**Hand-over after the site visit: parcel hexacopter**

The buyer is an integrator who sets up drone deliveries, one site at a time. The first customer is a rural clinic that needs medicines within minutes. They want a battery hexacopter with a closed payload box. We expect 25 aircraft a year.

**The delivery**
- Parcel: up to 2.5 kg including its box. Goods up to 170 × 240 × 90 mm. The clinic's address card, 65 × 25 mm, must show on the outside.
- People stand in the yard, so the aircraft stays 9 m up. The parcel must be on the ground within 25 s, set down gently, and nobody there may have to free it.
- If a delivery is called off, the parcel comes home with the aircraft.
- The parcel must stay put if power fails. A jerk of 125 N must not let it fall.
- If anything snags below, the aircraft must be able to free itself in the air.

**The aircraft**
- 12 minutes in the air per charge, out loaded and back empty. The integrator's chargers take six-cell lithium polymer packs, 22.2 V.
- Take-off mass under 10 kg, by the operating permit.
- Ready to fly, it must fit a pad 1.4 m square. Stowed in the van with propellers on but no parcel, it has 1.4 × 0.5 × 0.7 m.
- The pilot needs a live view ahead and straight down.
- A control on the aircraft and another by radio must each stop the rotors.
- It must get home through light rain.

**What the integrator asks**
- The delivery gear should come off as one unit with hand tools, because the next site may carry something else.
- He fits his own telemetry aerials, which have SMA plugs.

**Price:** middle of the market. Cost matters, but less than a dropped parcel.

Processes and suppliers are open.

The designer's answer:

**1. What the rotors must lift**

The aircraft is budgeted at 6.1 kg with battery. With a 2.5 kg parcel it takes off at 8.6 kg, or 14.1 N per rotor.

- The pad allows 1.4 m. Rotors on a 430 mm radius with 400 mm propellers measure 1,260 mm over the discs and leave 30 mm between neighbouring tips.
- Ideal hover power is T^1.5/√(2ρA) = 95 W per rotor, or about 146 W at the shaft with a 65 % efficient propeller. At an estimated 4,600 rpm that is 0.30 N m.
- The bought 4110 outrunner gives 0.35 N m rated and 0.54 N m peak, so thrust can reach about 1.8 times the loaded weight, or 25 N per rotor.
- Loaded hover draws about 1,100 W, the empty return about 650 W. I plan on a 950 W average: 950 × 0.2 h = 190 Wh, 71 % of a 22.2 V, 12 Ah pack.
- A called-off parcel flies home too. 12 minutes loaded take 220 of this pack's 266 Wh, or 83 %. A 10 Ah pack, 0.3 kg lighter, would have to give 208 of its 222 Wh, so it is good for only about 10 minutes.

**2. Arms that fit the van**

With six fixed arms the aircraft is 1,145 mm deep, against 500 mm in the van.

- Folding the arms down fails. A tip would reach 396 mm below a pivot that stands 385 mm over the floor.
- So four arms swing 60° sideways until they lie parallel to the two fixed ones. With the propellers turned along the arms, the aircraft stows in 1,260 × 420 × 592 mm.
- Each arm is a 25 × 1 mm tube in 6061. Peak thrust of 25 N at 334 mm from the socket gives 8,350/435 = 19 MPa and bends the arm 0.8 mm. A 16 mm tube with the same wall would bend 3.4 mm.
- Carbon tube would save about 0.24 kg on arms and legs. The mass limit doesn't need it, and aluminium takes clamping and drilling well.
- The pivot carries 25 N × 368 mm = 9.2 N m. A milled socket passes it through two ears, about 28 mm apart, into a ground steel sleeve between the hub plates.
- A printed clip locks each folding arm when spread and another when parked. A rubber buffer presses the arm against the clip's barb, so that it doesn't rattle.

**3. Getting the parcel down and back**

A parachute drifts, and a friction descender can't bring a refused parcel home. A motor winch does both jobs.

- The drum is 44 mm across and holds one layer of 0.7 mm line. Its 73 working turns give 10.25 m, and four more stay on as dead turns. Several layers on a narrow drum would change the length per turn and spoil the count.
- A fixed exit 34 mm below the drum's axis would see the line up to 27 mm off centre, about 38°, and the turns would pile up. So a guide travels with the winding. Gears of 28 and 40 teeth and a 1 mm screw move it 0.7 mm per turn, exactly one line diameter.
- The worst pull is at docking: 25 N of parcel plus 16 N to squeeze the foam pads. 41 N × 22.35 mm = 0.92 N m, against 1.24 N m rated.
- The drum's 178 rpm at 24 V become about 165 rpm on the 22.2 V pack. The line then runs at 0.39 m/s, so 9 m takes 23 s.

**4. Holding on without power**

- The gearmotor's spring-applied brake holds 0.06 × 53 = 3.2 N m at the drum, or 142 N on the line. Behind a 44:1 gearhead it would slip at 118 N, short of the 125 N jerk. A stronger brake may not fit, as the housing has 1 mm to spare. So the gearhead is 53:1 and must stand 3.2 N m, and lowering takes 23 s instead of 19.
- In the dock, a sprung solenoid pin catches the hook's stem.
- One millimetre of guide travel is 0.2 m of line, so the guide's home switch only slows the winch and opens the lock. A second switch senses the hook itself.
- For a snag, the line passes through a hot-wire cutter. It is fired from the power board and works with the winch board dead.

**5. Letting go with nobody there**

A servo latch on the line would need its own cell and radio. I use a jaw that the load keeps shut. The parcel's cross pin lies in a V straight under the jaw's pivot. When the ground takes the weight, a light spring swings the jaw 100° clear and holds it there, so that it can't catch again. The fork is steel, because its weight must draw the empty line taut.

**6. Everything under the hub**

From the top: battery, tray, winch, parcel. The tray hangs on two 12 mm rails in rubber grommets, and the winch and cameras are fixed to it. Four bolts release the whole unit once the battery is out; its leads unplug under the canopy. The battery slides out at the tail. Straps and bolt heads need the 8 mm above it, so the 12 Ah pack takes its extra length over a 10 Ah one, 0.2 × 138 = 28 mm, toward the tail, on a tray 228 mm long.

The box measures 202 × 284 mm over its lid, and the legs are 292 mm apart at that height. Its ribbed bail spreads the pull to the walls, and two strips of filament tape carry the box from the lid.

**7. Seeing, wiring and stopping**

- A direct-drive gimbal motor tilts the pilot camera and a recording camera from 20° up to 90° down. It is rated at 0.03 N m; the need is estimated at 0.013 N m.
- The pilot camera's lead stands in a free loop, so that tilting doesn't kink it.
- Arm leads run inside the tubes to potted 40 A speed controllers under the arm tips.
- The arming switch gates the throttle lines in hardware. When it opens, the rotors stop, and winch brake and lock fall shut. A radio command also stops the rotors.

**8. Making 25 a year**

- *Nylon powder printing:* clips, brackets, tip boxes, winch housing, bail and jaw. No tool to pay for. Seats get 0.3 mm of play or are reamed.
- *Routing:* hub plates, tray and winch lid from phenolic laminate, bulkheads from acetal. These stay flat, with holes from one face where possible.
- *Milling and turning:* clamps, sockets, motor mounts, hook and winch shafts.
- *Vacuum forming:* the ASA canopy, whose facets all draw off one raised tool.
- *Card and sheet:* box and lid are cut, creased, glued and lacquered; the label frame is laser-cut and joggled.
- *Bought:* motors, propellers, battery, flight controller, radios, gearmotor, bearings, cameras.

**9. Assembly and service**

1. Build each motor, mount, tip box and tube as an arm.
2. Bolt power board and leg brackets to the lower plate, lay in the arms, solder the leads, coat the board with its sockets masked and close the hub.
3. Fit legs, skids, radios and GPS mast.
4. Coat the winch board with its sockets masked, build the winch on the bench, wind the line, and screw housing, tray and cameras together.
5. Hang this unit on the rails and plug its power leads in through the port in the upper plate.
6. Snap the flight controller's plate over the port and plug in the signal leads; strap in the battery.
7. Fit canopy and propellers. Three knobs free the canopy for service.

**10. Check against the brief**

| Target | Verdict |
|---|---|
| 2.5 kg parcel | Met by calculation: hover 0.30 of 0.35 N m |
| Goods 170 × 240 × 90 mm | Met: 195 × 271 × 100 mm inside, under the bail's rib |
| Address card | Met: 62 × 19 mm of it shows, the frame covers its edges |
| 9 m within 25 s | Not shown. 10.25 m of line is enough, but 9 / 0.385 = 23.4 s is at full speed. Unlocking, slowing before touch-down and a pack below 22.2 V must share the other 1.6 s; at 20.7 V full speed alone takes 25 s. The whole descent is to be timed on a part-used pack. If it is too slow, the gearmotor needs a faster winding, as a lower ratio would weaken the brake's hold |
| Gentle landing, unaided release | To be tested |
| Called-off parcel comes home | To be tested. The box's diagonal is 348 mm, so at a slant its corners meet the legs, which must push it round. On estimated power, 12 min with the parcel out and back takes 83 % of the pack |
| Stays put without power | Met at 25 N: brake 142 N, plus the lock pin when docked |
| 125 N jerk | Missed on the lowered line until the jaw has a damper. The brake holds by calculation: 0.06 × 53 / 0.02235 = 142 N. Gearhead, lock-pin seat, coupling, motor bulkhead's foot and taped box are to be tested at 125 N. So is the rebound after a jerk on the lowered line: if the line goes slack, the jaw can open in the air. A damper must slow the jaw until such slack has passed; its delay is to be measured. After touch-down the winch pays out another 1 m of its spare 1.25 m (10.25 − 9), so that the line stays slack for longer than this delay while the aircraft bobs. Whether the slack runs clear of the drum is to be tested |
| Frees itself from a snag | To be tested |
| 12 min, 22.2 V | To be tested; on estimated power it takes 71 % of the pack |
| Under 10 kg | Met: 8.6 kg by the budget |
| 1.4 m pad | Met: 1,260 mm |
| Van space | Met: 1,260 × 420 × 592 mm |
| View ahead and down | Met along the lens's axis. Looking down, a docked parcel hides most of what lies behind that axis |
| Two ways to stop | Met by radio, missed on the aircraft. The switch lies inside the ring of propellers, so with the rotors turning the radio comes first. It must move to a bracket beyond a side propeller, where pad and van leave 70 mm, and far enough below it to keep the hand clear of the blades. It needs a guard, as a knock in flight would stop all six rotors. How the bracket is held at the arm tip, clear of the motor's leads, is to be worked out |
| Light rain | To be tested. The winch housing has a lid but no seals, the hub round the power board is open at the sides, and the box is card, which weakens when wet. So box and lid are lacquered, cut edges included, and the winch and power boards are coated. The tape's hold on wet lacquer is to be tested |
| Gear off as one unit | Met: four bolts, and the leads under canopy and controller plate. The cameras come off with it, so another payload needs its own |
| SMA aerials | Met: two sockets |
| Middle price | Not costed: parts and labour at 25 a year are to be priced before release |

The model that follows doesn't have the jaw's damper or the moved stop switch yet. These two, the descent time, the costing and every test still open in the table hold up its release.

design.py (build123d, millimetres) builds the pieces and their assembly, and ends with product, the parts list, where each made piece names the folder of its shop programs. Its other words: bodies: what moves as one, the first standing still; joins: how the copies of a body hold; joints: a tree, each at 0 in the pose drawn; stops: copies that meet at the end of a range; couples: gears, screws, belts and cables; springs: their two ends; cables: drawn only; order: each copy with the way it comes from, and how far; show: about six seconds of the product at work; limbs: a latch, tab or flap that bends as part of its piece; yearly: how many are made in a year; spec: the ratings, loads, sizes and flows of such a product; drives: what moves each axis; tools: tool points with their payload; balances: it walks, flies, swims or balances. Part 1 of 4:

FILE: design.py
"""Delivery hexacopter: six rotors, four of them on folding arms, a tether winch, a self-releasing hook and a card box."""
import math
from build123d import *


ADD, CUT = Mode.ADD, Mode.SUBTRACT
UP, DOWN, LEFT, RIGHT, FORE, AFT = (0, 0, 1), (0, 0, -1), (-1, 0, 0), (1, 0, 0), (0, -1, 0), (0, 1, 0)
BOTH = (-1, 1)
M3_CLEAR, M25_CLEAR, INSERT_D, INSERT_L, WASHER_D, WASHER_T = 3.2, 2.7, 4, 5, 7, 0.5
PRINT_PLAY = 0.3  # in sintered seats

# Airframe
ROTOR_R, ARM_Z, ARM_STEP = 430, 385, 60
TUBE_D, TUBE_WALL = 25, 1
PLATE_T, HUB_GAP = 2, 34
DECK_Z, KEEL_Z = ARM_Z + HUB_GAP / 2 + PLATE_T, ARM_Z - HUB_GAP / 2 - PLATE_T
HUB_QUARTER = [(113, 20), (108, 36), (90, 60), (69, 96), (35, 114)]
HUB_WINDOW, HUB_WINDOW_R, HUB_WINDOW_Y, HUB_PORT = (36, 24), 6, 70, (76, 30)
SIDE_ARMS, FOLD_ARMS = (0, 3), {1: -1, 2: 1, 4: -1, 5: 1}
SIDE_ROOT, CLAMP_X = 45, (55, 87, 104)  # the two inner clamps
CLAMP_T, CLAMP_W, CLAMP_BOLT, CLAMP_GAP = 6, 42, 17, 0.5
PIVOT_R, FOLD, SLEEVE_D, SOCKET_W, SOCKET_SPAN, SOCKET_SEAT = 62, 60, 5.97, 28, (-7, 34), 6
SOCKET_BORE, SOCKET_LEAD_IN, SOCKET_THROAT, EAR_PLAY, EAR_GAP, EAR_ROOT, EAR_R = TUBE_D + 0.1, 0.4, 21, 0.1, 22, 4, 3
CLIP_AT, CLIP_W, CLIP_BOLTS, CLIP_PLAY, FINGER_T, FINGER_ROOT, FINGER_TIP, TAB_RISE = 46, 12, (20, 27.5), 0.3, (3, 2.2), 15.5, 20, 1.2
KEEPER_Y, KEEPER_Z, CATCH, UNDERCUT, BARB_GAP, SEAT_PLAY = (5, 10), -12.45, 1.4, 8, 0.05, 0.25
BUFFER, BUFFER_SQUEEZE, PIVOT_BORE, LEAD_TIE_R, LEAD_TIE_Z = (8, 2), 0.4, 6, 45, 7

# Arm tips: x runs outward from the rotor axis, z up from the arm's axis
TUBE_END, MOUNT_DEPTH, PLATFORM_T, PLATFORM_BORE = -28, 14.5, 5, 40
MOUNT_SIDE = [(-72, 18.3), (-63.5, 18.3), (-60, 15), (-41, 15), (-37.5, 18.3)]
BLOCK_HALF = [*MOUNT_SIDE, (-28.5, 18.3)]
PLATFORM_HALF = [*MOUNT_SIDE, (-27, 18.3), (-22.5, 23.5), (22.5, 23.5), (24, 14), (28, 9)]
MOTOR_PLATE_HALF = [(TUBE_END, 15), (-22.5, 23.5), (22.5, 23.5), (24.5, 12)]
MOUNT_SCREWS = [(x, s * 15) for x in (-67.5, -33.5) for s in BOTH]
PLATFORM_SCREWS = [(a * 19, b * 19) for a in BOTH for b in BOTH]
LUG_AT, LUG_SIZE, LUG_DEPTH = (24, 5.25), (6.4, 5.5), 13
CAP_H, CAP_SEAT, CAP_BEVEL, CAP_SLOT, CAP_SLOTS_X = 15.5, 7, 5, (4.5, 15, 2), (-64, -55.5, -47, -38.5)
POD_SPAN, POD_W, POD_H, POD_WALL, POD_LID_T = (-88, -20), 39, 13.5, 1.6, 2
POD_SCREWS = [(x, s * 20.5) for x in (-82, -25) for s in BOTH]
ESC_SIZE, ESC_X = (50, 24, 8), -55

# Motors: heights over the arm's axis
FOOT_PCD, VENT_R, VENT_D, SHAFT_D = 25, 16.5, 6.5, 4  # motor foot: four M3 on a 25 mm circle
BASE_D, BASE_TOP, BASE_TUBE_D, BASE_TUBE_TOP = 46, 7, 14, 20
STACK, STATOR_D, RING_D, RING_SPAN = (9.5, 18.5), 41, 48, (7.6, 20.5)
BELL_ROOF, BOSS_D, BOSS_SPAN, SPOKES, SPOKE_W, BOSS_GROOVES = 25, 18, (27, 39), 5, 4, (29, 31.5, 34, 36.5)
SHAFT_SPAN, BASE_NOTCHES = (0, 44), 12
PROP_HUB_T, PROP_SCREW, PROP_CAP_D, PROP_CAP_T = 3, 6, 23, 3  # propeller: 4 mm centre, two M3 at 12 mm
PROP_ANGLES, CLOCKWISE = (89, 149, 20, 93, 61, 121), (1, 3, 5)
# radius, leading edge, trailing edge, thickness, blade angle
BLADE = [(4, 7.5, 7.5, 2.6, 0), (12, 7.5, 7.5, 2.6, 1), (23, 8, 8.5, 3, 12), (36, 11, 12, 3.4, 19), (50, 16, 17, 3.2, 20), (66, 19, 19.5, 3, 18), (85, 19, 18, 2.6, 15),
         (108, 17.5, 16, 2.3, 13), (132, 16, 13.5, 2, 11.5), (156, 14.5, 11.5, 1.7, 10), (177, 13, 9.5, 1.5, 9), (191, 10.5, 8, 1.2, 8), (200, 4, 6, 0.8, 8)]

# Landing gear: heights along the leg from the skid's axis
TRACK, SPLAY, FOOT_D, SKID_D, SKID_L = 408, 15.5, 25, 16, 280
LEG_SPAN, LEG_BOLT, LEG_SOCKET_D, LEG_SOCKET_FROM = (9, 357), 343, 32, 327
LEG_FLANGE, LEG_FLANGE_W, LEG_FLANGE_T, HEEL_SEATS = (70, 113), 43, 7, [(74.5, s * 12) for s in BOTH]
TEE_H, TEE_L, TEE_WEB, TEE_COLLAR, TEE_BOLTS = 36, 44, 5, (34, 2.4), [(s * 17.5, z) for s in BOTH for z in (15, 30)]
TIP_SPIGOT, TIP_COLLAR, TIP_STEM_D, TIP_L, FOOT_FROM, FOOT_L = 15, (17.5, 12), 11, 62, 38, 32

# Canopy: corners of its right half
RIM_Z, SHELF_Z, CANOPY_WALL = 419, 434, 1.1
CORNERS = dict(A=(22, -119, RIM_Z), B=(61, -91, RIM_Z), C=(107, -29, RIM_Z), Q=(107, 43, RIM_Z), D=(17, -110, 435), E=(45, -77, 452), F=(21, -38, 473),
               G=(39, -7, 473), H=(23, 30, 473), I=(74, 14, 463), J=(80, 84, 455), K=(36, 106, 466), M=(88, -24, 447), N=(67, -27, 457), O=(47, -51, 459),
               P=(54, -85, SHELF_Z), L=(90, -34, SHELF_Z), U=(65, -35, SHELF_Z), V=(54, -55, SHELF_Z),
               S=(86, 92, RIM_Z), T=(40, 118, RIM_Z), W=(17, 62, SHELF_Z), X=(26, 112, SHELF_Z))  # S, T, W and X at the tail
FACETS = "ABP APD DPE BCL BLP CML CIM EPO EOF ONF NGF NIG NMI PVO VUO UNO ULN LMN PLU PUV GIH IJK IKH CQI QJI QSJ STJ TKJ HKW KXW KTX DEF FGH".split()
SPINE = "ADFHWXT"
RIM = "ABCQST"
POSTS, POST_D = [(-66, -57), (66, -57), (0, 92)], 6
WHIP_AT, WHIP_LEAN, SWITCH_AT, GROMMET_AT = (-56, 40, 464), 6.5, (-83, 14, 451), (-95, 24, 435)
LOUVRES, LOUVRE_SIZE, LOUVRE_TURN = [(89, 36, 443), (89, 41, 443)], (20, 1.5), 60

# Avionics
MAST_X, MAST_D, MAST_SPAN, GPS_CLAMP_X, GPS_PLATE = -146, 4, (424, 526), 24, (62, 44)
MAST_FOOT_H, MAST_FOOT_PCD, MAST_NECK, DISH_SPAN, DISH_D, GPS_SIZE, GPS_SEAM = 32, 22, (12, 3), (516, 530), 36, (46, 46, 16), 4
RADIO_SPAN, AERIAL_Y, AERIAL_Z, SMA_D = (62, 115), 8, 412, 6.35  # SMA sockets, 1/4-36
DAMPERS, DAMPER_H, DAMPER_HOLE, PILOT_PLATE, PILOT_SIZE = [(a * 24, b * 30) for a in BOTH for b in BOTH], 8, 6, (62, 74), (36, 66, 15)
RECEIVER_X, RECEIVER_SIZE = -72, (44, 24, 12)
BOARD_T, POWER_BOARD, POWER_BOARD_CORNER, SPACER_H = 1.6, 70, 6, 5
POWER_HOLES = [(a * 26, b * 16) for a in BOTH for b in BOTH]
POWER_Z, ESC_PAD_R, ESC_PAD_GAP, THROTTLE_PAD, MAIN_PADS = KEEL_Z + PLATE_T + SPACER_H, 29.5, 3.6, 8.4, ((-5.5, -12), (5.5, -12))
POWER_SOCKETS = {"pilot": (0, 18), "winch": (0, -30), "cameras": (5.6, -21), "video": (-4.6, -21), "cutter": (15, -17), "arming": (-15, -17)}

# Payload bay
RAIL_X, RAIL_Z, RAIL_D, RAIL_L, RING_OD, GROMMET_D, HANGER_T = 82, 337, 12, 226, 25, 16, 8
TRAY, TRAY_Y, TRAY_Z, TRAY_T, TRAY_CLAMP_Y, TRAY_CLAMP_BOLT, TRAY_CLAMP_SEAT = (188, 228), 6, 319, 3, 102, 9.5, 7.5
TRAY_TOP = TRAY_Z + TRAY_T
BATTERY, BATTERY_Y, MAT = (130, 166, 35), 19, (14, 120, 1.5)
PACK_STRAP_X, PACK_STRAP_W, SLOT_W, SLOT_STEP = 28, 20, 4, 8
STRAP_X, STRAP_W, STRAP_T, STRAP_TAIL_Z, BUCKLE_Z = 57, 25, 1.2, 213, 251
BELLY_Z, BELLY_W, BELLY_WALL, BELLY_LEFT, BELLY_RIGHT = 246, 116, 2, -80, 104
BELLY_TOP = TRAY_Z - PLATE_T
BELLY_NOSE = [(99, BELLY_Z), (119, 263), (BELLY_RIGHT, 294)]
BELLY_SCREWS, BELLY_PORT, WINCH_PLUG, WINCH_PLUG_AT = [(x, s * 51) for x in (-74, 88) for s in BOTH], (92, 286), (5.5, 13.5, 22), (-46, 305)
BAY_X, BAY_W = 107, 32  # room for the gearmotor's brake
REST_W, REST_SPAN, REST_FOOT_H, REST_SCREW = 27, (18, 66), 12, (16.5, 44)
PAD_T, PAD_SQUEEZE = 12, 3  # soft foam, 3 kPa at a quarter of its thickness: 16 N on the four pads
GIMBAL_Y, GIMBAL_Z, CRADLE_X, CRADLE_H, CAMERA_SIZE, CAMERA_X = -138, 335, (-41, 27), 48, (59, 21, 41), -7.5
LENS_AT, BUTTON_AT, SMALL_CAMERA_X, GIMBAL_MOTOR_L, CHEEK_T = (8, 6), (-27.5, 8.5), 8.5, 14, 4
GIMBAL_BOLTS, GIMBAL_PCD, CRADLE_SCREWS = [(s * 25, -99) for s in BOTH], 16, [(-30, -21.5), (16, -21.5)]
SMALL_CAMERA_Y, LOOP_SIDE, LOOP_CROWN = -5, (66, 0, 28), (50, 0, 44)  # the pilot camera and its lead's loop, from the tilt axis
LOOP_SOCKET = (62, 0, 2.5)  # at the outer end of the gimbal driver's top

# Winch
DRUM_Z, DRUM_D, DRUM_FLANGE, WINDING, DEAD_TURNS, LINE_D, WINCH_SHAFT_D = 291, 44, 50, (-52, 2), 4, 0.7, 6
DRUM_Y = (DRUM_D + LINE_D) / 2  # the line runs in the plane y = 0
DRUM_HOLE_D, DRUM_HOLE_R, ANCHOR_D, FELT = 10, 14.5, 1.5, (52, 10, 4)
MODULE, PINION_TEETH, WHEEL_TEETH, GEAR_X, GEAR_HUB, GEAR_FACE, BACKLASH, MESH_ANGLE = 1, 28, 40, -63.5, (14, 6), 5, 0.1, 22
SHAFT_X, LEAD_SCREW_D, SCREW_PITCH, JOURNAL_D, GUIDE_D, GUIDE_RISE = -71.5, 6, 1, 4, 4, 18
SCREW_Y = DRUM_Y - MODULE * (PINION_TEETH + WHEEL_TEETH) / 2 * math.cos(math.radians(MESH_ANGLE))
SCREW_Z = DRUM_Z - MODULE * (PINION_TEETH + WHEEL_TEETH) / 2 * math.sin(math.radians(MESH_ANGLE))
GUIDE_Z = SCREW_Z + GUIDE_RISE
SLIDER_X, SLIDER_Y, SLIDER_Z, LINE_LUG_TOP = (-2.3, 11.7), (-15, -3.5), (264.5, 308), 273  # x from the line
SHEAVE, SHEAVE_R, SHEAVE_BOSS, SHEAVE_GAP, GUIDE_SHEAVE_Z, EXIT_SHEAVE_Z = (3, 12, 4), 5.5, 5, 0.3, 269.5, 257  # V623 grooved ball bearing
HOME_Z, HOME_SWITCH, HOME_MAGNET, ACETAL_PRESS = 304, (5, 12), (4, 2), 0.08
BULKHEAD_X, BULKHEAD_T, BULKHEAD_Z, BULKHEAD_SPAN, BULKHEAD_SCREWS = (-63, 14), 6, 251, (-20, 36), (-12, 28)
GEARHEAD, MOTOR_L, BRAKE_L, GEARMOTOR_PILOT, GEARMOTOR_PCD, OUTPUT_L = (26, 28), 42, 14, 13, 20, 18  # gearhead flange: four M3 on a 20 mm circle
COUPLING_X, COUPLING, WINCH_SHAFT_END, FLAT = -7, (14, 17), 0.5, 0.5
WINCH_BEARING, SCREW_BEARING, BEARING_FLANGE = (6, 13, 5), (4, 9, 4), 1  # F686 and F684 flanged ball bearings
WINCH_BOARD, WINCH_BOARD_AT, WINCH_BOARD_HOLES = (66, 60), (62, -15, 256), [(a * 29, b * 26) for a in BOTH for b in BOTH]
WINCH_SOCKETS = {"supply": (27, -15), "pilot": (-4, -25), "motor": (27, 9), "lock": (-6, 22), "encoder": (-27, 10), "hall": (-27, -10)}
DOCK_Z, DOCK_D, EXIT_Z, EYELET, EXIT_BLOCK = 230, 20, 244, (5, 1.2, 4), ((-14, 5), (-7.5, 7.5), 261)
CUTTER_Z, CUTTER_D, CUTTER_EYE, CUTTER_SPAN, HALL_AT, HALL_D, HALL_L = 250.5, 4, 2.4, (-13, 6), (7, -10), 5, 20
LOCK_Z, LOCK_PIN_D, LOCK_STROKE, LOCK_SPAN, LOCK_SCREWS, LOCK_LIFT, PLUNGER_D = 238, 4, 3, (11, 41), (18, 33), 1.3, 6
LINE_PER_DEGREE = math.pi * (DRUM_D + LINE_D) / 360
DRUM_TURNS = round((WINDING[1] - WINDING[0]) / LINE_D) - DEAD_TURNS

# Hook and parcel
JAW_Z, JAW_W, JAW_DROP, JAW_OPEN, HOOK_W, HOOK_T, PIN_D = 217, 18, 11.5, 100, 37, 14, 3
BRIDGE, FORK_SLOT, FORK_RECESS, FORK_DEPTH, FORK_R = (6.8, 11), 11.2, (15.5, -4), 16, 2.2
STEM_D, STEM_HEAD, STEM_SEAT, NECK_D, NECK_R, STEM_TOP, KNOT_ROOM, RING_MAGNET = 9.8, 12, 10, 4.5, 0.5, 242.6, (4, 8), (14, 10, 2)
JAW_BACK, JAW_SHANK, JAW_TOE, SEAT_ANGLE = -5.5, -1.8, (5.4, -17), 30
SPRING_WIRE, SPRING_R, SPRING_TURNS, SPRING_PITCH, SPRING_LEGS, SPRING_ANGLE, SPRING_PRELOAD, SPRING_SLOT = 0.4, 2.5, 8, 0.45, (8.9, 6), 60, 200, 5.2
BAIL_X, BAIL_BAR, BAIL_LIFT, PIN_SEAT = 13, (3, 8), 3.1, PIN_D + PRINT_PLAY
BAIL_PLATE, BAIL_RIB, TAPE = (193, 50, 1.6), (5, 14), (50, 0.2, 70)
LID_Z, LID, CARD_T, BOX_Z, GLUE_TAB = 174, (202, 284, 26), 1.5, 55, 14
BOX = (LID[0] - 2 * CARD_T, LID[1] - 4 * CARD_T, LID_Z - CARD_T - BOX_Z)
LABEL_Z, LABEL_FRAME, LABEL_WINDOW, LABEL_T, RIVET_X = 92, (82, 35), (62, 19), 0.5, 38.5
CHANNEL_W, JOGGLE_ANGLE, JOGGLE_R, JOGGLE_FLAT = 66, 30, 0.75, 1


# Features that many pieces share

def polar(r, degrees):
    return r * math.cos(math.radians(degrees)), r * math.sin(math.radians(degrees))


def ring_of(count, r, first=0):
    return [polar(r, first + 360 * k / count) for k in range(count)]


def mirrored(half):
    """A closed outline from its half at y > 0."""
    return [(x, -y) for x, y in half] + half[::-1]


def outline(points, radius=0, plane=Plane.XY):
    """A sketch of a polygon with rounded corners."""
    area = sum(a[0] * b[1] - b[0] * a[1] for a, b in zip(points, [*points[1:], points[0]]))
    with BuildSketch(plane) as sketch:
        Polygon(*(points if area > 0 else points[::-1]), align=None)
        if radius:
            fillet(sketch.vertices(), radius)
    return sketch.sketch


def turned(points, mode=ADD):
    """Revolves a half section of (radius, height) about z."""
    revolve(outline(points, plane=Plane.XZ), Axis.Z, mode=mode)


def rod(d, start, end, mode=ADD):
    way = Vector(end) - Vector(start)
    add(Solid.make_cylinder(d / 2, way.length, Plane(start, z_dir=way)), mode=mode)


def pegs(d, places, z0, z1, mode=ADD):
    add([Solid.make_cylinder(d / 2, abs(z1 - z0), Plane((x, y, min(z0, z1)))) for x, y in places], mode=mode)


def holes(d, places, z0, z1):
    pegs(d, places, z0, z1, CUT)


def block(xs, ys, zs, radius=0, mode=ADD):
    (x0, x1), (y0, y1), (z0, z1) = sorted(xs), sorted(ys), sorted(zs)
    extrude(outline([(x0, y0), (x1, y0), (x1, y1), (x0, y1)], radius, Plane.XY.offset(z0)), z1 - z0, mode=mode)


def about(size, middle=0):
    return middle - size / 2, middle + size / 2


def tube_section(d, bore, z0, z1, edge=0):
    r = d / 2
    outside = [(r - edge, z0), (r, z0 + edge), (r, z1 - edge), (r - edge, z1)] if edge else [(r, z0), (r, z1)]
    return [(bore / 2, z0), *outside, (bore / 2, z1)]


def facing(point, way):
    return Plane(point, z_dir=way).location


ORIGIN = [(0, 0)]


# Standard parts

def make_screw(kind, d, length):
    """ISO 4762 cap, ISO 7380 button, ISO 10642 countersunk, ISO 4026 set screw or pan-head tapping screw."""
    r = d / 2
    head, key = {"cap": ([(r, 0), (r + d / 2 - 0.25, 0), (r + d / 2 - 0.25, 0.9 * d), (r + d / 2 - 0.5, d), (0, d)], 0.8 * d),
                 "button": ([(r, 0), (0.95 * d, 0), (0.95 * d, 0.1 * d), (0.75 * d, 0.38 * d), (0.4 * d, 0.55 * d), (0, 0.55 * d)], 0.62 * d),
                 "countersunk": ([(r, -0.62 * d), (1.12 * d, 0), (0, 0)], 0.66 * d),
                 "set": ([(r, 0), (0, 0)], 0.5 * d),
                 "tapping": ([(r, 0), (0.95 * d, 0), (0.95 * d, 0.48 * d), (0.62 * d, 0.83 * d), (0, 0.83 * d)], 0.6 * d)}[kind]
    tip = [(0.1 * d, -length), (r, 0.8 * d - length)] if kind == "tapping" else [(0.38 * d, -length), (r, 0.12 * d - length)]
    with BuildPart() as screw:
        turned([(0, -length), *tip, *head])
        with BuildSketch(Plane.XY.offset(head[-1][1])):
            RegularPolygon(key / 2, 6, major_radius=False)
        extrude(amount=-0.4 * d, mode=CUT)
    return screw.part


def make_nut(d, flats, height, collar=0):
    with BuildPart() as nut:
        with BuildSketch():
            RegularPolygon(flats / 2, 6, major_radius=False)
        extrude(amount=height)
        if collar:
            pegs(flats - 0.4, ORIGIN, height, height + collar)
        holes(d, ORIGIN, 0, height + collar)
    return nut.part


def make_round(d, bore, z0, z1, edge=0):
    """A pin, washer, spacer, insert or magnet."""
    with BuildPart() as piece:
        turned(tube_section(d, bore, z0, z1, edge))
    return piece.part


def make_inner_ring(bore, outside, width):
    return make_round(bore + 2.2, bore, 0, width)


def make_outer_ring(bore, outside, width, rim):
    with BuildPart() as ring:
        turned(tube_section(outside, bore + 2.4, 0, width, 0.2))
        turned(tube_section(rim, outside - 1, 0, BEARING_FLANGE))
    return ring.part


def make_sheave():
    (bore, outside, width), floor = SHEAVE, SHEAVE_R - LINE_D / 2
    with BuildPart() as sheave:
        turned(tube_section(outside, bore + 2.4, *about(width), 0.2))
        turned([(floor, -0.2), (outside / 2 + 0.1, -1.1), (outside / 2 + 0.1, 1.1), (floor, 0.2)], CUT)
    return sheave.part


def make_buffer():
    d, height = BUFFER
    with BuildPart() as buffer:
        turned([(0, -height), (0.42 * d, -height), (d / 2, 0), (0, 0)])
    return buffer.part


def make_rivet():
    grip = CARD_T + LABEL_T
    with BuildPart() as rivet:
        turned([(0, -grip - 1.2), (1.1, -grip - 0.8), (1.75, -grip), (1, -grip), (1, 0), (1.75, 0), (1.1, 0.8), (0, 1.2)])
    return rivet.part


def make_case(size, radius=2):
    """The case of a bought electronic unit, standing on z = 0."""
    with BuildPart() as case:
        block(about(size[0]), about(size[1]), (0, size[2]), radius)
        chamfer(case.edges().group_by(Axis.Z)[-1], 0.6)
    return case.part


# Hub

def arm_frame(k):
    return Rot(0, 0, ARM_STEP * k) * Pos(0, 0, ARM_Z)


def clip_frame(k, parked):
    """The clip that holds arm k spread or parked; its body lies toward -y."""
    way = FOLD_ARMS[k] * (-1 if parked else 1)
    return arm_frame(k) * Pos(PIVOT_R, 0, 0) * Rot(0, 0, FOLD_ARMS[k] * FOLD * parked) * Pos(CLIP_AT, 0, 0) * Rot(0, 0, 90 - 90 * way)


def clip_bolts(parked):
    return [tuple((clip_frame(k, parked) * Pos(0, -y, 0)).position)[:2] for k in FOLD_ARMS for y in CLIP_BOLTS]


PIVOTS = [polar(PIVOT_R, ARM_STEP * k) for k in FOLD_ARMS]
LEAD_TIES = [polar(LEAD_TIE_R, ARM_STEP * k) for k in FOLD_ARMS]
INNER_BOLTS = [(a * CLAMP_X[0], b * CLAMP_BOLT) for a in (1, -1) for b in BOTH]
LEG_SEATS = [(x, b * CLAMP_BOLT) for x in CLAMP_X[1:] for b in BOTH]
OUTER_BOLTS, HEEL_BOLTS = ([(a * x, y) for a in (1, -1) for x, y in seats] for seats in (LEG_SEATS, HEEL_SEATS))
# The battery slides in at the tail, so the bolts of the rear clips have their nuts on top.
BOLTS_FROM_BELOW, FRONT_CLIP_BOLTS = INNER_BOLTS + clip_bolts(False)[:4], clip_bolts(False)[4:]
HUB_BOLTS = PIVOTS + INNER_BOLTS + OUTER_BOLTS + clip_bolts(False) + clip_bolts(True)
HANGER_Y = PIVOTS[0][1] - sum(CLIP_BOLTS) / 2


def hub_plate():
    half = HUB_QUARTER + [(-x, y) for x, y in HUB_QUARTER[::-1]]
    with BuildSketch() as sketch:
        add(outline(mirrored(half), 4))
        with Locations((0, HUB_WINDOW_Y), (0, -HUB_WINDOW_Y)):
            RectangleRounded(*HUB_WINDOW, HUB_WINDOW_R, mode=CUT)
        with Locations(*[Rot(0, 0, ARM_STEP * k) * Pos(PIVOT_R + CLIP_AT / 2, 0) for k in FOLD_ARMS]):
            RectangleRounded(18, 12, 4, mode=CUT)
        with Locations(*HUB_BOLTS):
            Circle(M3_CLEAR / 2, mode=CUT)
    return sketch.sketch


def make_upper_plate():
    with BuildPart() as plate:
        extrude(hub_plate(), PLATE_T)
        with BuildSketch():  # the power board's sockets are reached through it
            SlotOverall(*HUB_PORT, rotation=90)
        extrude(amount=PLATE_T, mode=CUT)
        holes(DAMPER_HOLE, DAMPERS, 0, PLATE_T)
        holes(M3_CLEAR, POSTS + LEAD_TIES, 0, PLATE_T)
    return plate.part


def make_lower_plate():
    with BuildPart() as plate:
        extrude(hub_plate(), PLATE_T)
        holes(M3_CLEAR, POWER_HOLES + HEEL_BOLTS, 0, PLATE_T)
    return plate.part


def make_edge_grommet():
    """Lines the front window of the lower plate, where the leads leave the hub."""
    with BuildPart() as grommet:
        for more, zs, mode in ((1.5, (-1, 0), ADD), (0, (0, PLATE_T), ADD), (1.5, (PLATE_T, PLATE_T + 1), ADD), (-1, (-1, PLATE_T + 1), CUT)):
            block(about(HUB_WINDOW[0] + 2 * more), about(HUB_WINDOW[1] + 2 * more), zs, HUB_WINDOW_R + more, mode)
    return grommet.part


def make_tube_clamp():
    """Half of a clamp for 25 mm tube; the tube runs along z."""
    with BuildPart() as clamp:
        block(about(CLAMP_W), (CLAMP_GAP / 2, HUB_GAP / 2), about(CLAMP_T), 1)
        holes(TUBE_D, ORIGIN, *about(CLAMP_T))
        for s in BOTH:
            rod(M3_CLEAR, (s * CLAMP_BOLT, 0, 0), (s * CLAMP_BOLT, HUB_GAP / 2, 0), CUT)
    return clamp.part


def make_tube(d, length):
    with BuildPart() as tube:
        with BuildSketch():
            Circle(d / 2)
            Circle(d / 2 - TUBE_WALL, mode=CUT)
        extrude(amount=length)
    return tube.part


SIDE_TUBE_L, FOLD_TUBE_L = ROTOR_R + TUBE_END - SIDE_ROOT, ROTOR_R + TUBE_END - PIVOT_R - SOCKET_SEAT


def make_side_arm_tube():
    return make_tube(TUBE_D, SIDE_TUBE_L)


def make_folding_arm_tube():
    return make_tube(TUBE_D, FOLD_TUBE_L)


def undercut(height):
    return height * math.tan(math.radians(UNDERCUT))


EAR_SPAN, LEAD_IN_ARC = HUB_GAP - EAR_PLAY, 220


def socket_section(height):
    """An octagon round the tube, with two more corners that carry the keepers."""
    side = SOCKET_W / 2
    flat = side * math.tan(math.radians(22.5))
    half = [(flat, height / 2), (side, flat), (side, -flat), (KEEPER_Y[1], KEEPER_Z), (flat, -height / 2)]
    return outline(half + [(-y, z) for y, z in half[::-1]], plane=Plane.YZ.offset(SOCKET_SEAT))


def make_pivot_socket():
    """Two ears carry the arm's moment into the sleeve, and the leads pass between them; the clip's barb hooks behind an undercut keeper under the tube."""
    (back, mouth), (inner, outer), top, r = SOCKET_SPAN, KEEPER_Y, -7, SOCKET_BORE / 2
    with BuildPart() as socket:
        extrude(socket_section(SOCKET_W), mouth - SOCKET_SEAT)
        extrude(socket_section(EAR_SPAN), back - SOCKET_SEAT)
        for s in BOTH:
            keeper = [(s * inner, KEEPER_Z), (s * outer, KEEPER_Z), (s * (outer - undercut(top - KEEPER_Z)), top), (s * inner, top)]
            extrude(outline(keeper, plane=Plane.YZ.offset(mouth)), CLIP_AT + CLIP_W / 2 - mouth)
        rod(SOCKET_THROAT, (back, 0, 0), (mouth, 0, 0), CUT)
        rod(SOCKET_BORE, (SOCKET_SEAT, 0, 0), (CLIP_AT + CLIP_W, 0, 0), CUT)
        lead_in = [(mouth - 2 * SOCKET_LEAD_IN, r - SOCKET_LEAD_IN), (mouth, r + SOCKET_LEAD_IN), (mouth, r - SOCKET_LEAD_IN)]
        revolve(outline(lead_in, plane=Plane.XY.rotated((90 - LEAD_IN_ARC / 2, 0, 0))), Axis.X, LEAD_IN_ARC, mode=CUT)
        extrude(outline([(2 * back, -EAR_GAP / 2), (EAR_ROOT, -EAR_GAP / 2), (EAR_ROOT, EAR_GAP / 2), (2 * back, EAR_GAP / 2)], EAR_R, Plane.XZ), SOCKET_W, both=True, mode=CUT)
        holes(PIVOT_BORE, ORIGIN, *about(HUB_GAP))
    return socket.part


def make_pillar(d, length):
    """A pillar tapped M3 at both ends."""
    with BuildPart() as pillar:
        turned(tube_section(d, 0, 0, length, 0.3))
        holes(3, ORIGIN, 0, 8)
        holes(3, ORIGIN, length - 8, length)
        holes(2.5, ORIGIN, 0, 10.5)
        holes(2.5, ORIGIN, length - 10.5, length)
    return pillar.part


def make_pivot_sleeve():
    return make_pillar(SLEEVE_D, HUB_GAP)


FINGER_TOP, BUFFER_Y = KEEPER_Z - CLIP_PLAY, BUFFER_SQUEEZE - BUFFER[1] - TUBE_D / 2


def make_arm_clip():
    """The arm swings in from +y and squeezes a rubber buffer, which keeps it against the undercut barb of a tapered finger; about 10 N on the tab lets go."""
    top, jaw, (root, sole) = HUB_GAP / 2, TUBE_D / 2 + CLIP_PLAY, (FINGER_TOP - t for t in FINGER_T)
    barb_y, crest, notch = KEEPER_Y[1] + BARB_GAP, KEEPER_Z + CATCH, -KEEPER_Y[1] - 2 * CLIP_PLAY
    with BuildPart() as clip:
        block(about(CLIP_W), (-CLIP_BOLTS[1], 8), about(HUB_GAP))
        pegs(CLIP_W, [(0, -CLIP_BOLTS[1])], -top, top)
        rod(2 * jaw, (-CLIP_W, CLIP_PLAY - SEAT_PLAY, 0), (CLIP_W, CLIP_PLAY - SEAT_PLAY, 0), CUT)
        rod(BUFFER[0] + PRINT_PLAY, (0, BUFFER_Y, 0), (0, 0, 0), CUT)
        mouth = [(0, jaw), (5, jaw), (8, jaw + 1), (8, -top), (-FINGER_ROOT, -top), (-FINGER_ROOT, crest + 0.3), (notch, crest + 0.3), (notch, -6), (0, -6)]
        extrude(outline(mouth, plane=Plane.YZ), CLIP_W, both=True, mode=CUT)
        finger = [(-FINGER_ROOT, root), (barb_y, sole), (FINGER_TIP, sole + TAB_RISE), (FINGER_TIP, FINGER_TOP), (barb_y + 6, FINGER_TOP), (barb_y + 1.2, crest), (barb_y - undercut(CATCH), crest),
                  (barb_y + undercut(CLIP_PLAY), FINGER_TOP), (-FINGER_ROOT, FINGER_TOP)]
        extrude(outline(finger, plane=Plane.YZ), CLIP_W / 2, both=True)
        holes(M3_CLEAR, [(0, -y) for y in CLIP_BOLTS], -top, top)
    return clip.part


def make_lead_tie():
    """Hangs from the upper plate and grips an arm's leads ahead of their solder joints"""
    under, over = HUB_GAP / 2, HUB_GAP / 2 + PLATE_T
    with BuildPart() as tie:
        with BuildSketch(Plane.YZ):
            with Locations((0, LEAD_TIE_Z)):
                RectangleRounded(9, 8, 2.5)
                RectangleRounded(7, 6, 1.5, mode=CUT)
        extrude(amount=1.25, both=True)
        block(about(2.5), about(5), (LEAD_TIE_Z + 3.5, under))
        turned([(0, under), (1.5, under), (1.5, over), (2, over), (1, over + 3), (0, over + 3)])
        block(about(5), about(1), (under, over + 3), mode=CUT)
    return tie.part


POWER_OUTLINE = mirrored([(s * (POWER_BOARD / 2 - a), POWER_BOARD / 2 - POWER_BOARD_CORNER + a) for s in (1, -1) for a in (0, POWER_BOARD_CORNER)[::s]])


def make_power_board():
    with BuildPart() as board:
        extrude(outline(POWER_OUTLINE), BOARD_T)
        holes(M3_CLEAR, POWER_HOLES, 0, BOARD_T)
        holes(4.4, MAIN_PADS, 0, BOARD_T)
        holes(3, [pad for k in range(6) for pad in esc_pads(k)[:2]], 0, BOARD_T)
    return board.part


def esc_pads(k):
    """The plus, the minus and the throttle pad of arm k on the power board."""
    return [tuple((Rot(0, 0, ARM_STEP * k) * Pos(ESC_PAD_R, y, 0)).position)[:2] for y in (-ESC_PAD_GAP, ESC_PAD_GAP, THROTTLE_PAD)]


# Arm tips

LUGS = [(LUG_AT[0], s * LUG_AT[1]) for s in BOTH]
LUG_HOLE_Z = 3.2 - LUG_DEPTH
FOOT_SCREWS, VENTS = ring_of(4, FOOT_PCD / 2, 45), ring_of(4, VENT_R)


def make_motor_mount():
    with BuildPart() as mount:
        extrude(outline(mirrored(PLATFORM_HALF), 2.5), -PLATFORM_T)
        extrude(outline(mirrored(BLOCK_HALF), 2.5), -MOUNT_DEPTH)
        for x, y in LUGS:
            block(about(LUG_SIZE[0], x), about(LUG_SIZE[1], y), (-LUG_DEPTH, -PLATFORM_T), 1)
        rod(M25_CLEAR, (LUG_AT[0], -10, LUG_HOLE_Z), (LUG_AT[0], 10, LUG_HOLE_Z), CUT)
        holes(PLATFORM_BORE, ORIGIN, -MOUNT_DEPTH, 0)
        rod(TUBE_D, (MOUNT_SIDE[0][0], 0, 0), (0, 0, 0), CUT)
        holes(2.5, MOUNT_SCREWS + PLATFORM_SCREWS, -MOUNT_DEPTH, 0)
    return mount.part


CAP_FLAT = MOUNT_SIDE[2][1] - CAP_BEVEL


def make_mount_cap():
    inner, outer = BLOCK_HALF[0][0], BLOCK_HALF[-1][0]
    with BuildPart() as cap:
        extrude(outline(mirrored(BLOCK_HALF), 2.5, Plane.XY.offset(CLAMP_GAP)), CAP_H - CLAMP_GAP)
        for s in BOTH:
            flank = [(s * CAP_FLAT, CAP_H), (s * (CAP_FLAT + 10), CAP_H), (s * (CAP_FLAT + 10), CAP_H - 10)]
            extrude(outline(flank, plane=Plane.YZ), inner, mode=CUT)
        extrude(outline([(outer - 2.5, CAP_H), (outer, CAP_H), (outer, CAP_H - 2.5)], plane=Plane.XZ), 20, both=True, mode=CUT)
        with BuildSketch(Plane.YZ):
            Circle(TUBE_D / 2)
        extrude(amount=inner, mode=CUT)
        for x in CAP_SLOTS_X:
            block(about(CAP_SLOT[0], x), about(CAP_SLOT[1]), (5, CAP_H), CAP_SLOT[2], CUT)
        holes(6, MOUNT_SCREWS, CAP_SEAT, CAP_H)
        holes(M25_CLEAR, MOUNT_SCREWS, 0, CAP_H)
    return cap.part


def make_motor_plate():
    with BuildPart() as plate:
        extrude(outline(mirrored(MOTOR_PLATE_HALF), 3), PLATE_T)
        holes(9, ORIGIN, 0, PLATE_T)
        holes(VENT_D, VENTS, 0, PLATE_T)
        holes(M3_CLEAR, FOOT_SCREWS, 0, PLATE_T)
        holes(M25_CLEAR, PLATFORM_SCREWS, 0, PLATE_T)
    return plate.part


def make_tip_box():
    """Holds a speed controller under the mount; the roof is at z = 0."""
    inner, outer = POD_SPAN
    with BuildPart() as pod:
        block(POD_SPAN, about(POD_W), (-POD_H, 0), 4)
        block((inner + POD_WALL, outer - POD_WALL), about(POD_W - 2 * POD_WALL), (-POD_H, -POD_WALL), 2.4, CUT)
        pegs(7, POD_SCREWS, -POD_H, 0)
        block((outer - 3, outer), about(26), (-POD_H, -POD_WALL), mode=CUT)
        holes(1.7, POD_SCREWS, -POD_H, 0)
        holes(M25_CLEAR, MOUNT_SCREWS, -POD_WALL, 0)
    return pod.part


def make_tip_box_lid():
    with BuildPart() as lid:
        block(POD_SPAN, about(POD_W), (-POD_LID_T, 0), 4)
        pegs(7, POD_SCREWS, -POD_LID_T, 0)
        holes(2.4, POD_SCREWS, -POD_LID_T, 0)
        with BuildSketch(Plane((ESC_X, 0, 0))):  # cooling slots
            with GridLocations(8, 0, 6, 1):
                SlotOverall(24, 3, rotation=90)
        extrude(amount=-POD_LID_T, mode=CUT)
    return lid.part


def make_video_socket():
    with BuildPart() as elbow:
        rod(6, (0, 0, 0), (6, 0, 0))
        block((6, 14), about(8), about(8), 0.8)
        rod(SMA_D, (10, 0, 0), (10, 8, -11))
    return elbow.part



def make_motor_base():
    rim, tube = BASE_D / 2, BASE_TUBE_D / 2
    with BuildPart() as base:
        turned([(0, PLATE_T), (rim - 1.5, PLATE_T), (rim, PLATE_T + 1.5), (rim, BASE_TOP), (8.5, BASE_TOP), (8.5, STACK[0]), (tube, STACK[0]), (tube, BASE_TUBE_TOP), (0, BASE_TUBE_TOP)])
        holes(SHAFT_D + 0.06, ORIGIN, PLATE_T, BASE_TUBE_TOP)
        holes(VENT_D, VENTS, PLATE_T, BASE_TOP)
        holes(5, ring_of(BASE_NOTCHES, rim + 1, 15), PLATE_T, BASE_TOP - 1.5)
        holes(3, FOOT_SCREWS, PLATE_T, BASE_TOP)
    return base.part


def make_stator():
    """A stack of 18 teeth, each with its coil."""
    with BuildPart() as stator:
        with BuildSketch(Plane.XY.offset(STACK[0])):
            Circle(STATOR_D / 2)
            Circle(BASE_TUBE_D / 2, mode=CUT)
        extrude(amount=STACK[1] - STACK[0])
        with BuildSketch(Plane.XY.offset(STACK[0] - 1.2)):
            with PolarLocations(15.2, 18):
                Trapezoid(5.2, 8, 83, rotation=90)
        extrude(amount=STACK[1] - STACK[0] + 3)
    return stator.part


RING_BORE = RING_D - 2.5


def make_magnet_ring():
    with BuildPart() as ring:
        turned(tube_section(RING_D, RING_BORE, *RING_SPAN))
        with BuildSketch(Plane.XY.offset(STACK[0])):
            with PolarLocations(STATOR_D / 2 + 1.4, 24):
                Rectangle(2.1, 4.4)
        extrude(amount=STACK[1] - STACK[0] - 0.2)
    return ring.part


BELL_INSIDE = [(SHAFT_D / 2, BASE_TUBE_TOP + 0.1), (4, BASE_TUBE_TOP + 0.1), (4, BELL_ROOF), (8, BELL_ROOF), (21, RING_SPAN[1]), (RING_D / 2, RING_SPAN[1])]
BELL_TOP = [(RING_D / 2, RING_SPAN[1] + 1), (21, RING_SPAN[1] + 2.2), (BOSS_D / 2 + 1, BOSS_SPAN[0]), (BOSS_D / 2, BOSS_SPAN[0]), (BOSS_D / 2, BOSS_SPAN[1])]
GROOVE = (1, 0.4)
PROP_SCREWS = [(s * PROP_SCREW, 0) for s in BOTH]


def bell_windows():
    with BuildSketch() as sketch:
        Circle(20.5)
        Circle(11, mode=CUT)
        with PolarLocations(16, SPOKES):
            Rectangle(16, SPOKE_W, mode=CUT)
        fillet(sketch.vertices(), 2.2)
    return sketch.sketch


def make_motor_bell():
    with BuildPart() as bell:
        turned([*BELL_INSIDE, *BELL_TOP, (SHAFT_D / 2, BOSS_SPAN[1])])
        for z in BOSS_GROOVES:
            turned(tube_section(BOSS_D + 1, BOSS_D - 2 * GROOVE[1], z, z + GROOVE[0]), CUT)
        extrude(bell_windows(), BOSS_SPAN[1], mode=CUT)
        holes(3, PROP_SCREWS, BOSS_SPAN[1] - 8, BOSS_SPAN[1])
        holes(2.5, PROP_SCREWS, BOSS_SPAN[1] - 10, BOSS_SPAN[1])
    return bell.part


def make_motor_shaft():
    with BuildPart() as shaft:
        turned(tube_section(SHAFT_D, 0, *SHAFT_SPAN, 0.3))
        pegs(7, ORIGIN, PLATE_T - 1.1, PLATE_T - 0.1)
    return shaft.part


def make_propeller_cap():
    with BuildPart() as cap:
        turned(tube_section(PROP_CAP_D, SHAFT_D + 0.1, 0, PROP_CAP_T))
        chamfer(cap.edges().group_by(Axis.Z)[-1].sort_by(SortBy.RADIUS)[-1], 0.6)
        with Locations(*[(x, y, PROP_CAP_T) for x, y in PROP_SCREWS]):
            CounterSinkHole(M3_CLEAR / 2, 3.36, counter_sink_angle=90)
    return cap.part


def blade_section(r, lead, trail, thick, angle):
    def skin(heights):
        spots = zip((1, 0.92, 0.68, 0.35, 0), heights)
        points = [(r, y := u * (lead + trail) - trail, v * thick + y * math.tan(math.radians(angle))) for u, v in spots]
        return Edge.make_spline(points, parameters=[0, 1, 2.6, 4.4, 6])
    return Wire([skin((0, 0.3, 0.5, 0.38, 0)), skin((0, -0.3, -0.5, -0.28, 0))])


def make_propeller(clockwise=False):
    with BuildPart() as blade:
        add(Solid.make_loft([blade_section(*row) for row in BLADE]))
        if clockwise:
            mirror(about=Plane.XZ, mode=Mode.REPLACE)
    with BuildPart() as propeller:
        Cylinder(BOSS_D / 2 + 0.5, PROP_HUB_T)
        with PolarLocations(0, 2):
            add(blade.part)
        holes(SHAFT_D + 0.05, ORIGIN, *about(PROP_HUB_T))
        holes(M3_CLEAR, PROP_SCREWS, *about(PROP_HUB_T))
    return propeller.part


# Landing gear

LEG = Pos(TRACK / 2, 0, FOOT_D / 2) * Rot(0, -SPLAY, 0)


def on_leg(x, y, z):
    return tuple((LEG * Pos(x, y, z)).position)


def make_leg_bracket():
    """Its top face, at z = 0, lies under the lower plate. Two bolts hold its heel, and four go right through it and two arm clamps; the leg is bonded in and bolted."""
    def at(y, z):
        return Vector(on_leg(0, y, z)) - Vector(0, 0, KEEL_Z)
    gusset = [(LEG_FLANGE[0] + 2, -LEG_FLANGE_T), (at(0, LEG_SPAN[1]).X, -LEG_FLANGE_T), (at(0, LEG_SOCKET_FROM).X - LEG_SOCKET_D / 2 + 1, -28)]
    with BuildPart() as bracket:
        rod(LEG_SOCKET_D, at(0, LEG_SOCKET_FROM), at(0, LEG_SPAN[1] + 16))
        split(bisect_by=Plane.XY, keep=Keep.BOTTOM)
        block(LEG_FLANGE, about(LEG_FLANGE_W), (-LEG_FLANGE_T, 0), 4)
        extrude(outline(gusset, plane=Plane.XZ), 3, both=True)
        rod(8, at(-LEG_SOCKET_D / 2 - 0.5, LEG_BOLT), at(LEG_SOCKET_D / 2 + 0.5, LEG_BOLT))
        rod(TUBE_D + PRINT_PLAY, at(0, LEG_SOCKET_FROM - 1), at(0, LEG_SPAN[1]), CUT)
        add(Solid.make_cone(TUBE_D / 2 + 0.8, TUBE_D / 2, 0.8, Plane(at(0, LEG_SOCKET_FROM), z_dir=at(0, 1) - at(0, 0))), mode=CUT)
        rod(M3_CLEAR, at(-20, LEG_BOLT), at(20, LEG_BOLT), CUT)
        holes(WASHER_D + 0.4, LEG_SEATS, -50, -LEG_FLANGE_T)
        holes(M3_CLEAR, LEG_SEATS + HEEL_SEATS, -LEG_FLANGE_T, 0)
    return bracket.part


def make_leg_tube():
    with BuildPart() as tube:
        add(make_tube(TUBE_D, LEG_SPAN[1] - LEG_SPAN[0]))
        rod(M3_CLEAR, (0, -TUBE_D, LEG_BOLT - LEG_SPAN[0]), (0, TUBE_D, LEG_BOLT - LEG_SPAN[0]), CUT)
    return tube.part


def make_tee():
    """Slit down to the skid, so that its bolts shut it on both tubes."""
    with BuildPart() as tee:
        turned([(0, 0), (SKID_D / 2 + 2, 0), (LEG_SOCKET_D / 2, 8), (LEG_SOCKET_D / 2, TEE_H - 1), (0, TEE_H - 1)])
        turned(tube_section(TEE_COLLAR[0], 0, TEE_H - TEE_COLLAR[1], TEE_H, 0.5))
        rod(SKID_D + 5, (0, -TEE_L / 2, 0), (0, TEE_L / 2, 0))
        extrude(outline([(-TEE_L / 2, 0), (TEE_L / 2, 0), (TEE_L / 2, TEE_H - 1), (-TEE_L / 2, TEE_H - 1)], 4, Plane.YZ), TEE_WEB, both=True)
        turned([(0, LEG_SPAN[0]), (TUBE_D / 2, LEG_SPAN[0]), (TUBE_D / 2, TEE_H - 0.6), (TUBE_D / 2 + 0.6, TEE_H), (0, TEE_H)], CUT)
        rod(SKID_D, (0, -TEE_L, 0), (0, TEE_L, 0), CUT)
        block(about(1), about(2 * TEE_L), (0, TEE_H), mode=CUT)
        for y, z in TEE_BOLTS:
            rod(M3_CLEAR, (-TEE_WEB, y, z), (TEE_WEB, y, z), CUT)
            for s in BOTH:
                rod(7, (s * TEE_WEB, y, z), (s * LEG_SOCKET_D, y, z), CUT)
    return tee.part


def make_skid_tube():
    return make_tube(SKID_D, SKID_L)


TIP_SPIGOT_D = SKID_D - 2 * TUBE_WALL - 0.1

TIP_PROFILE = [(TIP_SPIGOT_D / 2 - 0.5, -TIP_SPIGOT), (TIP_SPIGOT_D / 2, 0.5 - TIP_SPIGOT), (TIP_SPIGOT_D / 2, 0), (TIP_COLLAR[0] / 2, 0), (TIP_COLLAR[0] / 2, TIP_COLLAR[1] - 1),
               (TIP_COLLAR[0] / 2 - 1, TIP_COLLAR[1]), (TIP_STEM_D / 2, TIP_COLLAR[1]), (TIP_STEM_D / 2, TIP_L - 1), (TIP_STEM_D / 2 - 1, TIP_L)]


def make_skid_tip():
    with BuildPart() as tip:
        turned([(0, -TIP_SPIGOT), *TIP_PROFILE, (0, TIP_L)])
    return tip.part


FOOT_PARTING = 12


def make_skid_foot():
    grip = TIP_STEM_D / 2 - 0.15
    with BuildPart() as foot:
        with BuildSketch(Plane.XZ):
            with BuildLine():
                Polyline((9, 0), (grip + 0.6, 0), (grip, 0.6), (grip, TIP_L - FOOT_FROM), (0, TIP_L - FOOT_FROM), (0, FOOT_L), (7, FOOT_L), (8.3, FOOT_L - 2), (8.7, 22), (10.5, 21))
                ThreePointArc((10.5, 21), (FOOT_D / 2, FOOT_PARTING), (9, 0))
            make_face()
        revolve(axis=Axis.Z)
    return foot.part


# Canopy and avionics

def canopy_body(inset=0.0):
    """The faceted solid from the rim up, with every facet moved in by inset."""
    corners = {name: Vector(x, y, z - RIM_Z) for name, (x, y, z) in CORNERS.items()}
    corners.update({name.lower(): Vector(-p.X, p.Y, p.Z) for name, p in list(corners.items())})
    facets = FACETS + [f.lower()[::-1] for f in FACETS]
    facets += [f for a, b in zip(SPINE, SPINE[1:]) for f in (a + b + b.lower(), a + b.lower() + a.lower())]
    normals = {f: (corners[f[1]] - corners[f[0]]).cross(corners[f[2]] - corners[f[0]]).normalized() for f in facets}
    for name in corners:
        shift = Vector()
        for _ in range(60):
            shift += sum((n * (-inset - shift.dot(n)) for f, n in normals.items() if name in f), Vector()) * 0.1
            if name.upper() in RIM:
                shift = Vector(shift.X, shift.Y, 0)
            if CORNERS[name.upper()][2] == SHELF_Z:
                shift = Vector(shift.X, shift.Y, -inset)
        corners[name] += shift
    faces = [Face(Wire.make_polygon([corners[name] for name in f])) for f in [*facets, RIM[::-1] + RIM.lower()]]
    return Solid(Shell(faces)).fix().clean()


def flank(point):
    """A plane on the canopy's right or left flank, with z outward and x toward the tail."""
    (x0, _, z0), (x1, _, z1) = CORNERS["C"], CORNERS["I"]
    return Plane(Vector(point) - Vector(0, 0, RIM_Z), x_dir=AFT, z_dir=(math.copysign(z1 - z0, point[0]), 0, x0 - x1))


WHIP = Pos(*WHIP_AT) * Rot(0, -WHIP_LEAN, 0)
WHIP_D, SWITCH_HOLE, GROMMET_HOLE, KNOB_HOLE = 4, 7, 9, 3.5


def make_canopy():
    with BuildPart() as canopy:
        add(canopy_body())
        add(canopy_body(CANOPY_WALL), mode=CUT)
        holes(KNOB_HOLE, POSTS, SHELF_Z - RIM_Z - 3, SHELF_Z - RIM_Z + 1)
        rod(WHIP_D, *[(Pos(0, 0, -RIM_Z) * WHIP * Pos(0, 0, z)).position for z in (-6, 6)], CUT)
        for point, d in ((SWITCH_AT, SWITCH_HOLE), (GROMMET_AT, GROMMET_HOLE)):
            with BuildSketch(flank(point)):
                Circle(d / 2)
            extrude(amount=3, both=True, mode=CUT)
        for point in LOUVRES:
            with BuildSketch(flank(point)):
                SlotOverall(*LOUVRE_SIZE, rotation=LOUVRE_TURN)
            extrude(amount=3, both=True, mode=CUT)
    return canopy.part


POST_L = SHELF_Z - CANOPY_WALL - DECK_Z


def make_canopy_post():
    return make_pillar(POST_D, POST_L)


def make_thumb_screw():
    with BuildPart() as knob:
        turned([(0, -6), (1.2, -6), (1.5, -5.7), (1.5, 0), (5, 0), (5, 4.4), (4.4, 5), (0, 5)])
        holes(0.8, ring_of(16, 5.15), 0, 5)
    return knob.part


def make_whip_aerial():
    with BuildPart() as whip:
        turned([(0, -5), (WHIP_D / 2, -5), (WHIP_D / 2, 8), (1.2, 20), (0.8, 22), (0.8, 125), (0, 125)])
        with BuildSketch(Plane.XY.offset(1.8)):
            RegularPolygon(3, 6, major_radius=False)
        extrude(amount=1.6)
    return whip.part


def make_arming_switch():
    with BuildPart() as switch:
        turned([(0, -14), (SWITCH_HOLE / 2, -14), (SWITCH_HOLE / 2, 0), (7, 0), (7, 1.5), (5.5, 3.5), (3, 3.5), (3, 7), (2.5, 7.5), (0, 7.5)])
    return switch.part


def make_grommet(bore, seat, flange, wall, lip):
    """A rubber grommet for a wall from z = -wall to 0."""
    with BuildPart() as grommet:
        turned([(bore / 2, -wall - lip), (flange / 2 - lip / 2, -wall - lip), (flange / 2, -wall), (seat / 2, -wall), (seat / 2, 0), (flange / 2, 0), (flange / 2 - lip / 2, lip), (bore / 2, lip)])
    return grommet.part


GPS_BOLTS = [(a * GPS_CLAMP_X, b * CLAMP_BOLT) for a in BOTH for b in BOTH]
MAST_SCREWS = ring_of(4, MAST_FOOT_PCD / 2, 45)


def make_gps_plate():
    x, y = GPS_PLATE[0] / 2, GPS_PLATE[1] / 2
    with BuildPart() as plate:
        extrude(outline(mirrored([(x, y - 6), (x - 4, y), (x - 12, y), (x - 16, y - 4), (16 - x, y - 4), (12 - x, y), (4 - x, y), (-x, y - 6)]), 3), PLATE_T)
        holes(M3_CLEAR, GPS_BOLTS, 0, PLATE_T)
        holes(M25_CLEAR, MAST_SCREWS, 0, PLATE_T)
        holes(8, [(s * GPS_CLAMP_X - s * 2, 0) for s in BOTH], 0, PLATE_T)
        holes(M3_CLEAR, [(a * 16, b * 12) for a in BOTH for b in BOTH], 0, PLATE_T)
    return plate.part


MAST_FOOT_PROFILE = [(15, 0), (15, 2.5), (7.5, 2.5), (7.5, 18), (4.5, MAST_FOOT_H)]
MAST_BORE = MAST_D + 0.1


def make_mast_foot():
    with BuildPart() as foot:
        turned([(0, 0), *MAST_FOOT_PROFILE, (0, MAST_FOOT_H)])
        turned(tube_section(MAST_FOOT_PCD, MAST_NECK[0], MAST_FOOT_PROFILE[1][1], MAST_FOOT_PROFILE[1][1] + MAST_NECK[1]), CUT)
        holes(MAST_BORE, ORIGIN, MAST_SPAN[0] - DECK_Z, MAST_FOOT_H)
        holes(M25_CLEAR, MAST_SCREWS, 0, 2.5)
    return foot.part


def make_mast():
    return make_round(MAST_D, 0, 0, MAST_SPAN[1] - MAST_SPAN[0])


DISH_H = DISH_SPAN[1] - DISH_SPAN[0]
DISH_PROFILE = [(3, 0), (4.5, 7), (4.5, DISH_H - 4), (DISH_D / 2, DISH_H - 3), (DISH_D / 2, DISH_H)]


def make_gps_dish():
    with BuildPart() as dish:
        turned([(0, 0), *DISH_PROFILE, (0, DISH_H)])
        holes(MAST_BORE, ORIGIN, 0, MAST_SPAN[1] - DISH_SPAN[0])
    return dish.part


def make_gps_head():
    crown = 110
    with BuildPart() as head:
        block(about(GPS_SIZE[0]), about(GPS_SIZE[1]), (0, GPS_SIZE[2]), 7)
        with Locations((0, 0, GPS_SIZE[2] - 0.2 - crown)):
            Sphere(crown, rotation=(90, 90, 0), mode=Mode.INTERSECT)
        fillet(head.faces().filter_by(GeomType.SPHERE).edges(), 2.5)
        with BuildSketch(Plane.XY.offset(GPS_SEAM)):
            Rectangle(GPS_SIZE[0] + 2, GPS_SIZE[1] + 2)
            RectangleRounded(GPS_SIZE[0] - 1, GPS_SIZE[1] - 1, 6.5, mode=CUT)
        extrude(amount=0.6, mode=CUT)
        rod(8, (GPS_SIZE[0] / 2 - 1, 0, 5), (GPS_SIZE[0] / 2 + 3, 0, 5))
    return head.part


def make_pilot_plate():
    with BuildPart() as plate:
        block(about(PILOT_PLATE[0]), about(PILOT_PLATE[1]), (0, PLATE_T), 7)
        holes(DAMPER_HOLE, DAMPERS, 0, PLATE_T)
    return plate.part


def make_damper():
    top, neck = DAMPER_H + PLATE_T, DAMPER_HOLE / 2
    with BuildPart() as damper:
        turned([(1.5, -PLATE_T - 1.5), (3.5, -PLATE_T - 1.5), (4.2, -PLATE_T), (neck, -PLATE_T), (neck, 0), (4.2, 0), (5.5, DAMPER_H / 2), (4.2, DAMPER_H),
                (neck, DAMPER_H), (neck, top), (4.2, top), (3.5, top + 1.5), (1.5, top + 1.5)])
    return damper.part


def make_flight_controller():
    with BuildPart() as pilot:
        add(make_case(PILOT_SIZE, 5))
        with Locations((0, 0, PILOT_SIZE[2])):  # keyed sockets
            with GridLocations(16, 9, 2, 5):
                Box(10, 4, 8, mode=CUT)
    return pilot.part


def make_radio():
    with BuildPart() as radio:
        block(RADIO_SPAN, about(28), (0, RIM_Z - DECK_Z - 0.6), 1.5)
        for s in BOTH:
            rod(SMA_D, (RADIO_SPAN[1], s * AERIAL_Y, AERIAL_Z - DECK_Z), (RADIO_SPAN[1] + 6, s * AERIAL_Y, AERIAL_Z - DECK_Z))
    return radio.part


PLUG_L = 12


def make_aerial_plug():
    with BuildPart() as plug:
        with BuildSketch():
            RegularPolygon(5.6, 12)
        extrude(amount=PLUG_L)
        turned(tube_section(12, 9.6, 4, 5), CUT)
        holes(SMA_D, ORIGIN, 0, 6.5)
        holes(6, ORIGIN, PLUG_L - 4, PLUG_L)
    return plug.part


def make_upright_aerial():
    """Its knuckle runs along x from the plug."""
    with BuildPart() as aerial:
        with Locations((24, 0, 0)):
            add(Solid.revolve(outline([(0, -6), (5.5, -6), (6.5, -4), (6.5, 66), (3.6, 112), (3, 178), (2, 180), (0, 180)], plane=Plane.XZ).face(), 360, Axis.Z))
        rod(10.5, (0, 0, 0), (14.5, 0, 0))
        rod(8.5, (14.5, 0, 0), (24, 0, 0))
        for s in BOTH:
            block((0, 14.5), (s * 4.8, s * 6), about(0.5), mode=CUT)
        rod(6, (-4, 0, 0), (0, 0, 0))
    return aerial.part


def make_level_aerial():
    with BuildPart() as aerial:
        turned([(0, -4), (3, -4), (3, 0), (4.5, 0), (4.5, 20), (3.6, 24), (3.4, 47), (4, 48), (4, 54), (3, 55), (0, 55)])
    return aerial.part


# Payload bay

def make_rail():
    return make_tube(RAIL_D, RAIL_L)


def make_rail_plug():
    with BuildPart() as plug:
        turned([(0, -8), (4.5, -8), (RAIL_D / 2 - TUBE_WALL - 0.05, -7), (RAIL_D / 2 - TUBE_WALL - 0.05, 0), (RAIL_D / 2, 0), (RAIL_D / 2, 2.4), (5.4, 3), (0, 3)])
    return plug.part


def make_rail_hanger():
    """The rail runs along y through the origin; the bolts of a parking clip hold the foot."""
    top, x = KEEL_Z - RAIL_Z, PIVOTS[0][0] + CLIP_AT - RAIL_X
    seats = [(x, s * (CLIP_BOLTS[1] - CLIP_BOLTS[0]) / 2) for s in BOTH]
    with BuildPart() as hanger:
        rod(GROMMET_D + 7, (0, -HANGER_T / 2, 0), (0, HANGER_T / 2, 0))
        extrude(outline([(-9, 5), (9, 5), (x + 5, top - 6), (x - 5, top - 6)], plane=Plane.XZ), HANGER_T / 2, both=True)
        block(about(10, x), about(16), (top - 10, top), 2)
        rod(GROMMET_D, (0, -HANGER_T, 0), (0, HANGER_T, 0), CUT)
        holes(INSERT_D, seats, top - INSERT_L, top)
        holes(M3_CLEAR, seats, top - 8, top)
    return hanger.part


GROMMET_LIP = 2
SPACER_SPAN = (HANGER_Y + HANGER_T / 2 + GROMMET_LIP + 0.1, TRAY_CLAMP_Y - HANGER_T / 2 - 0.1)
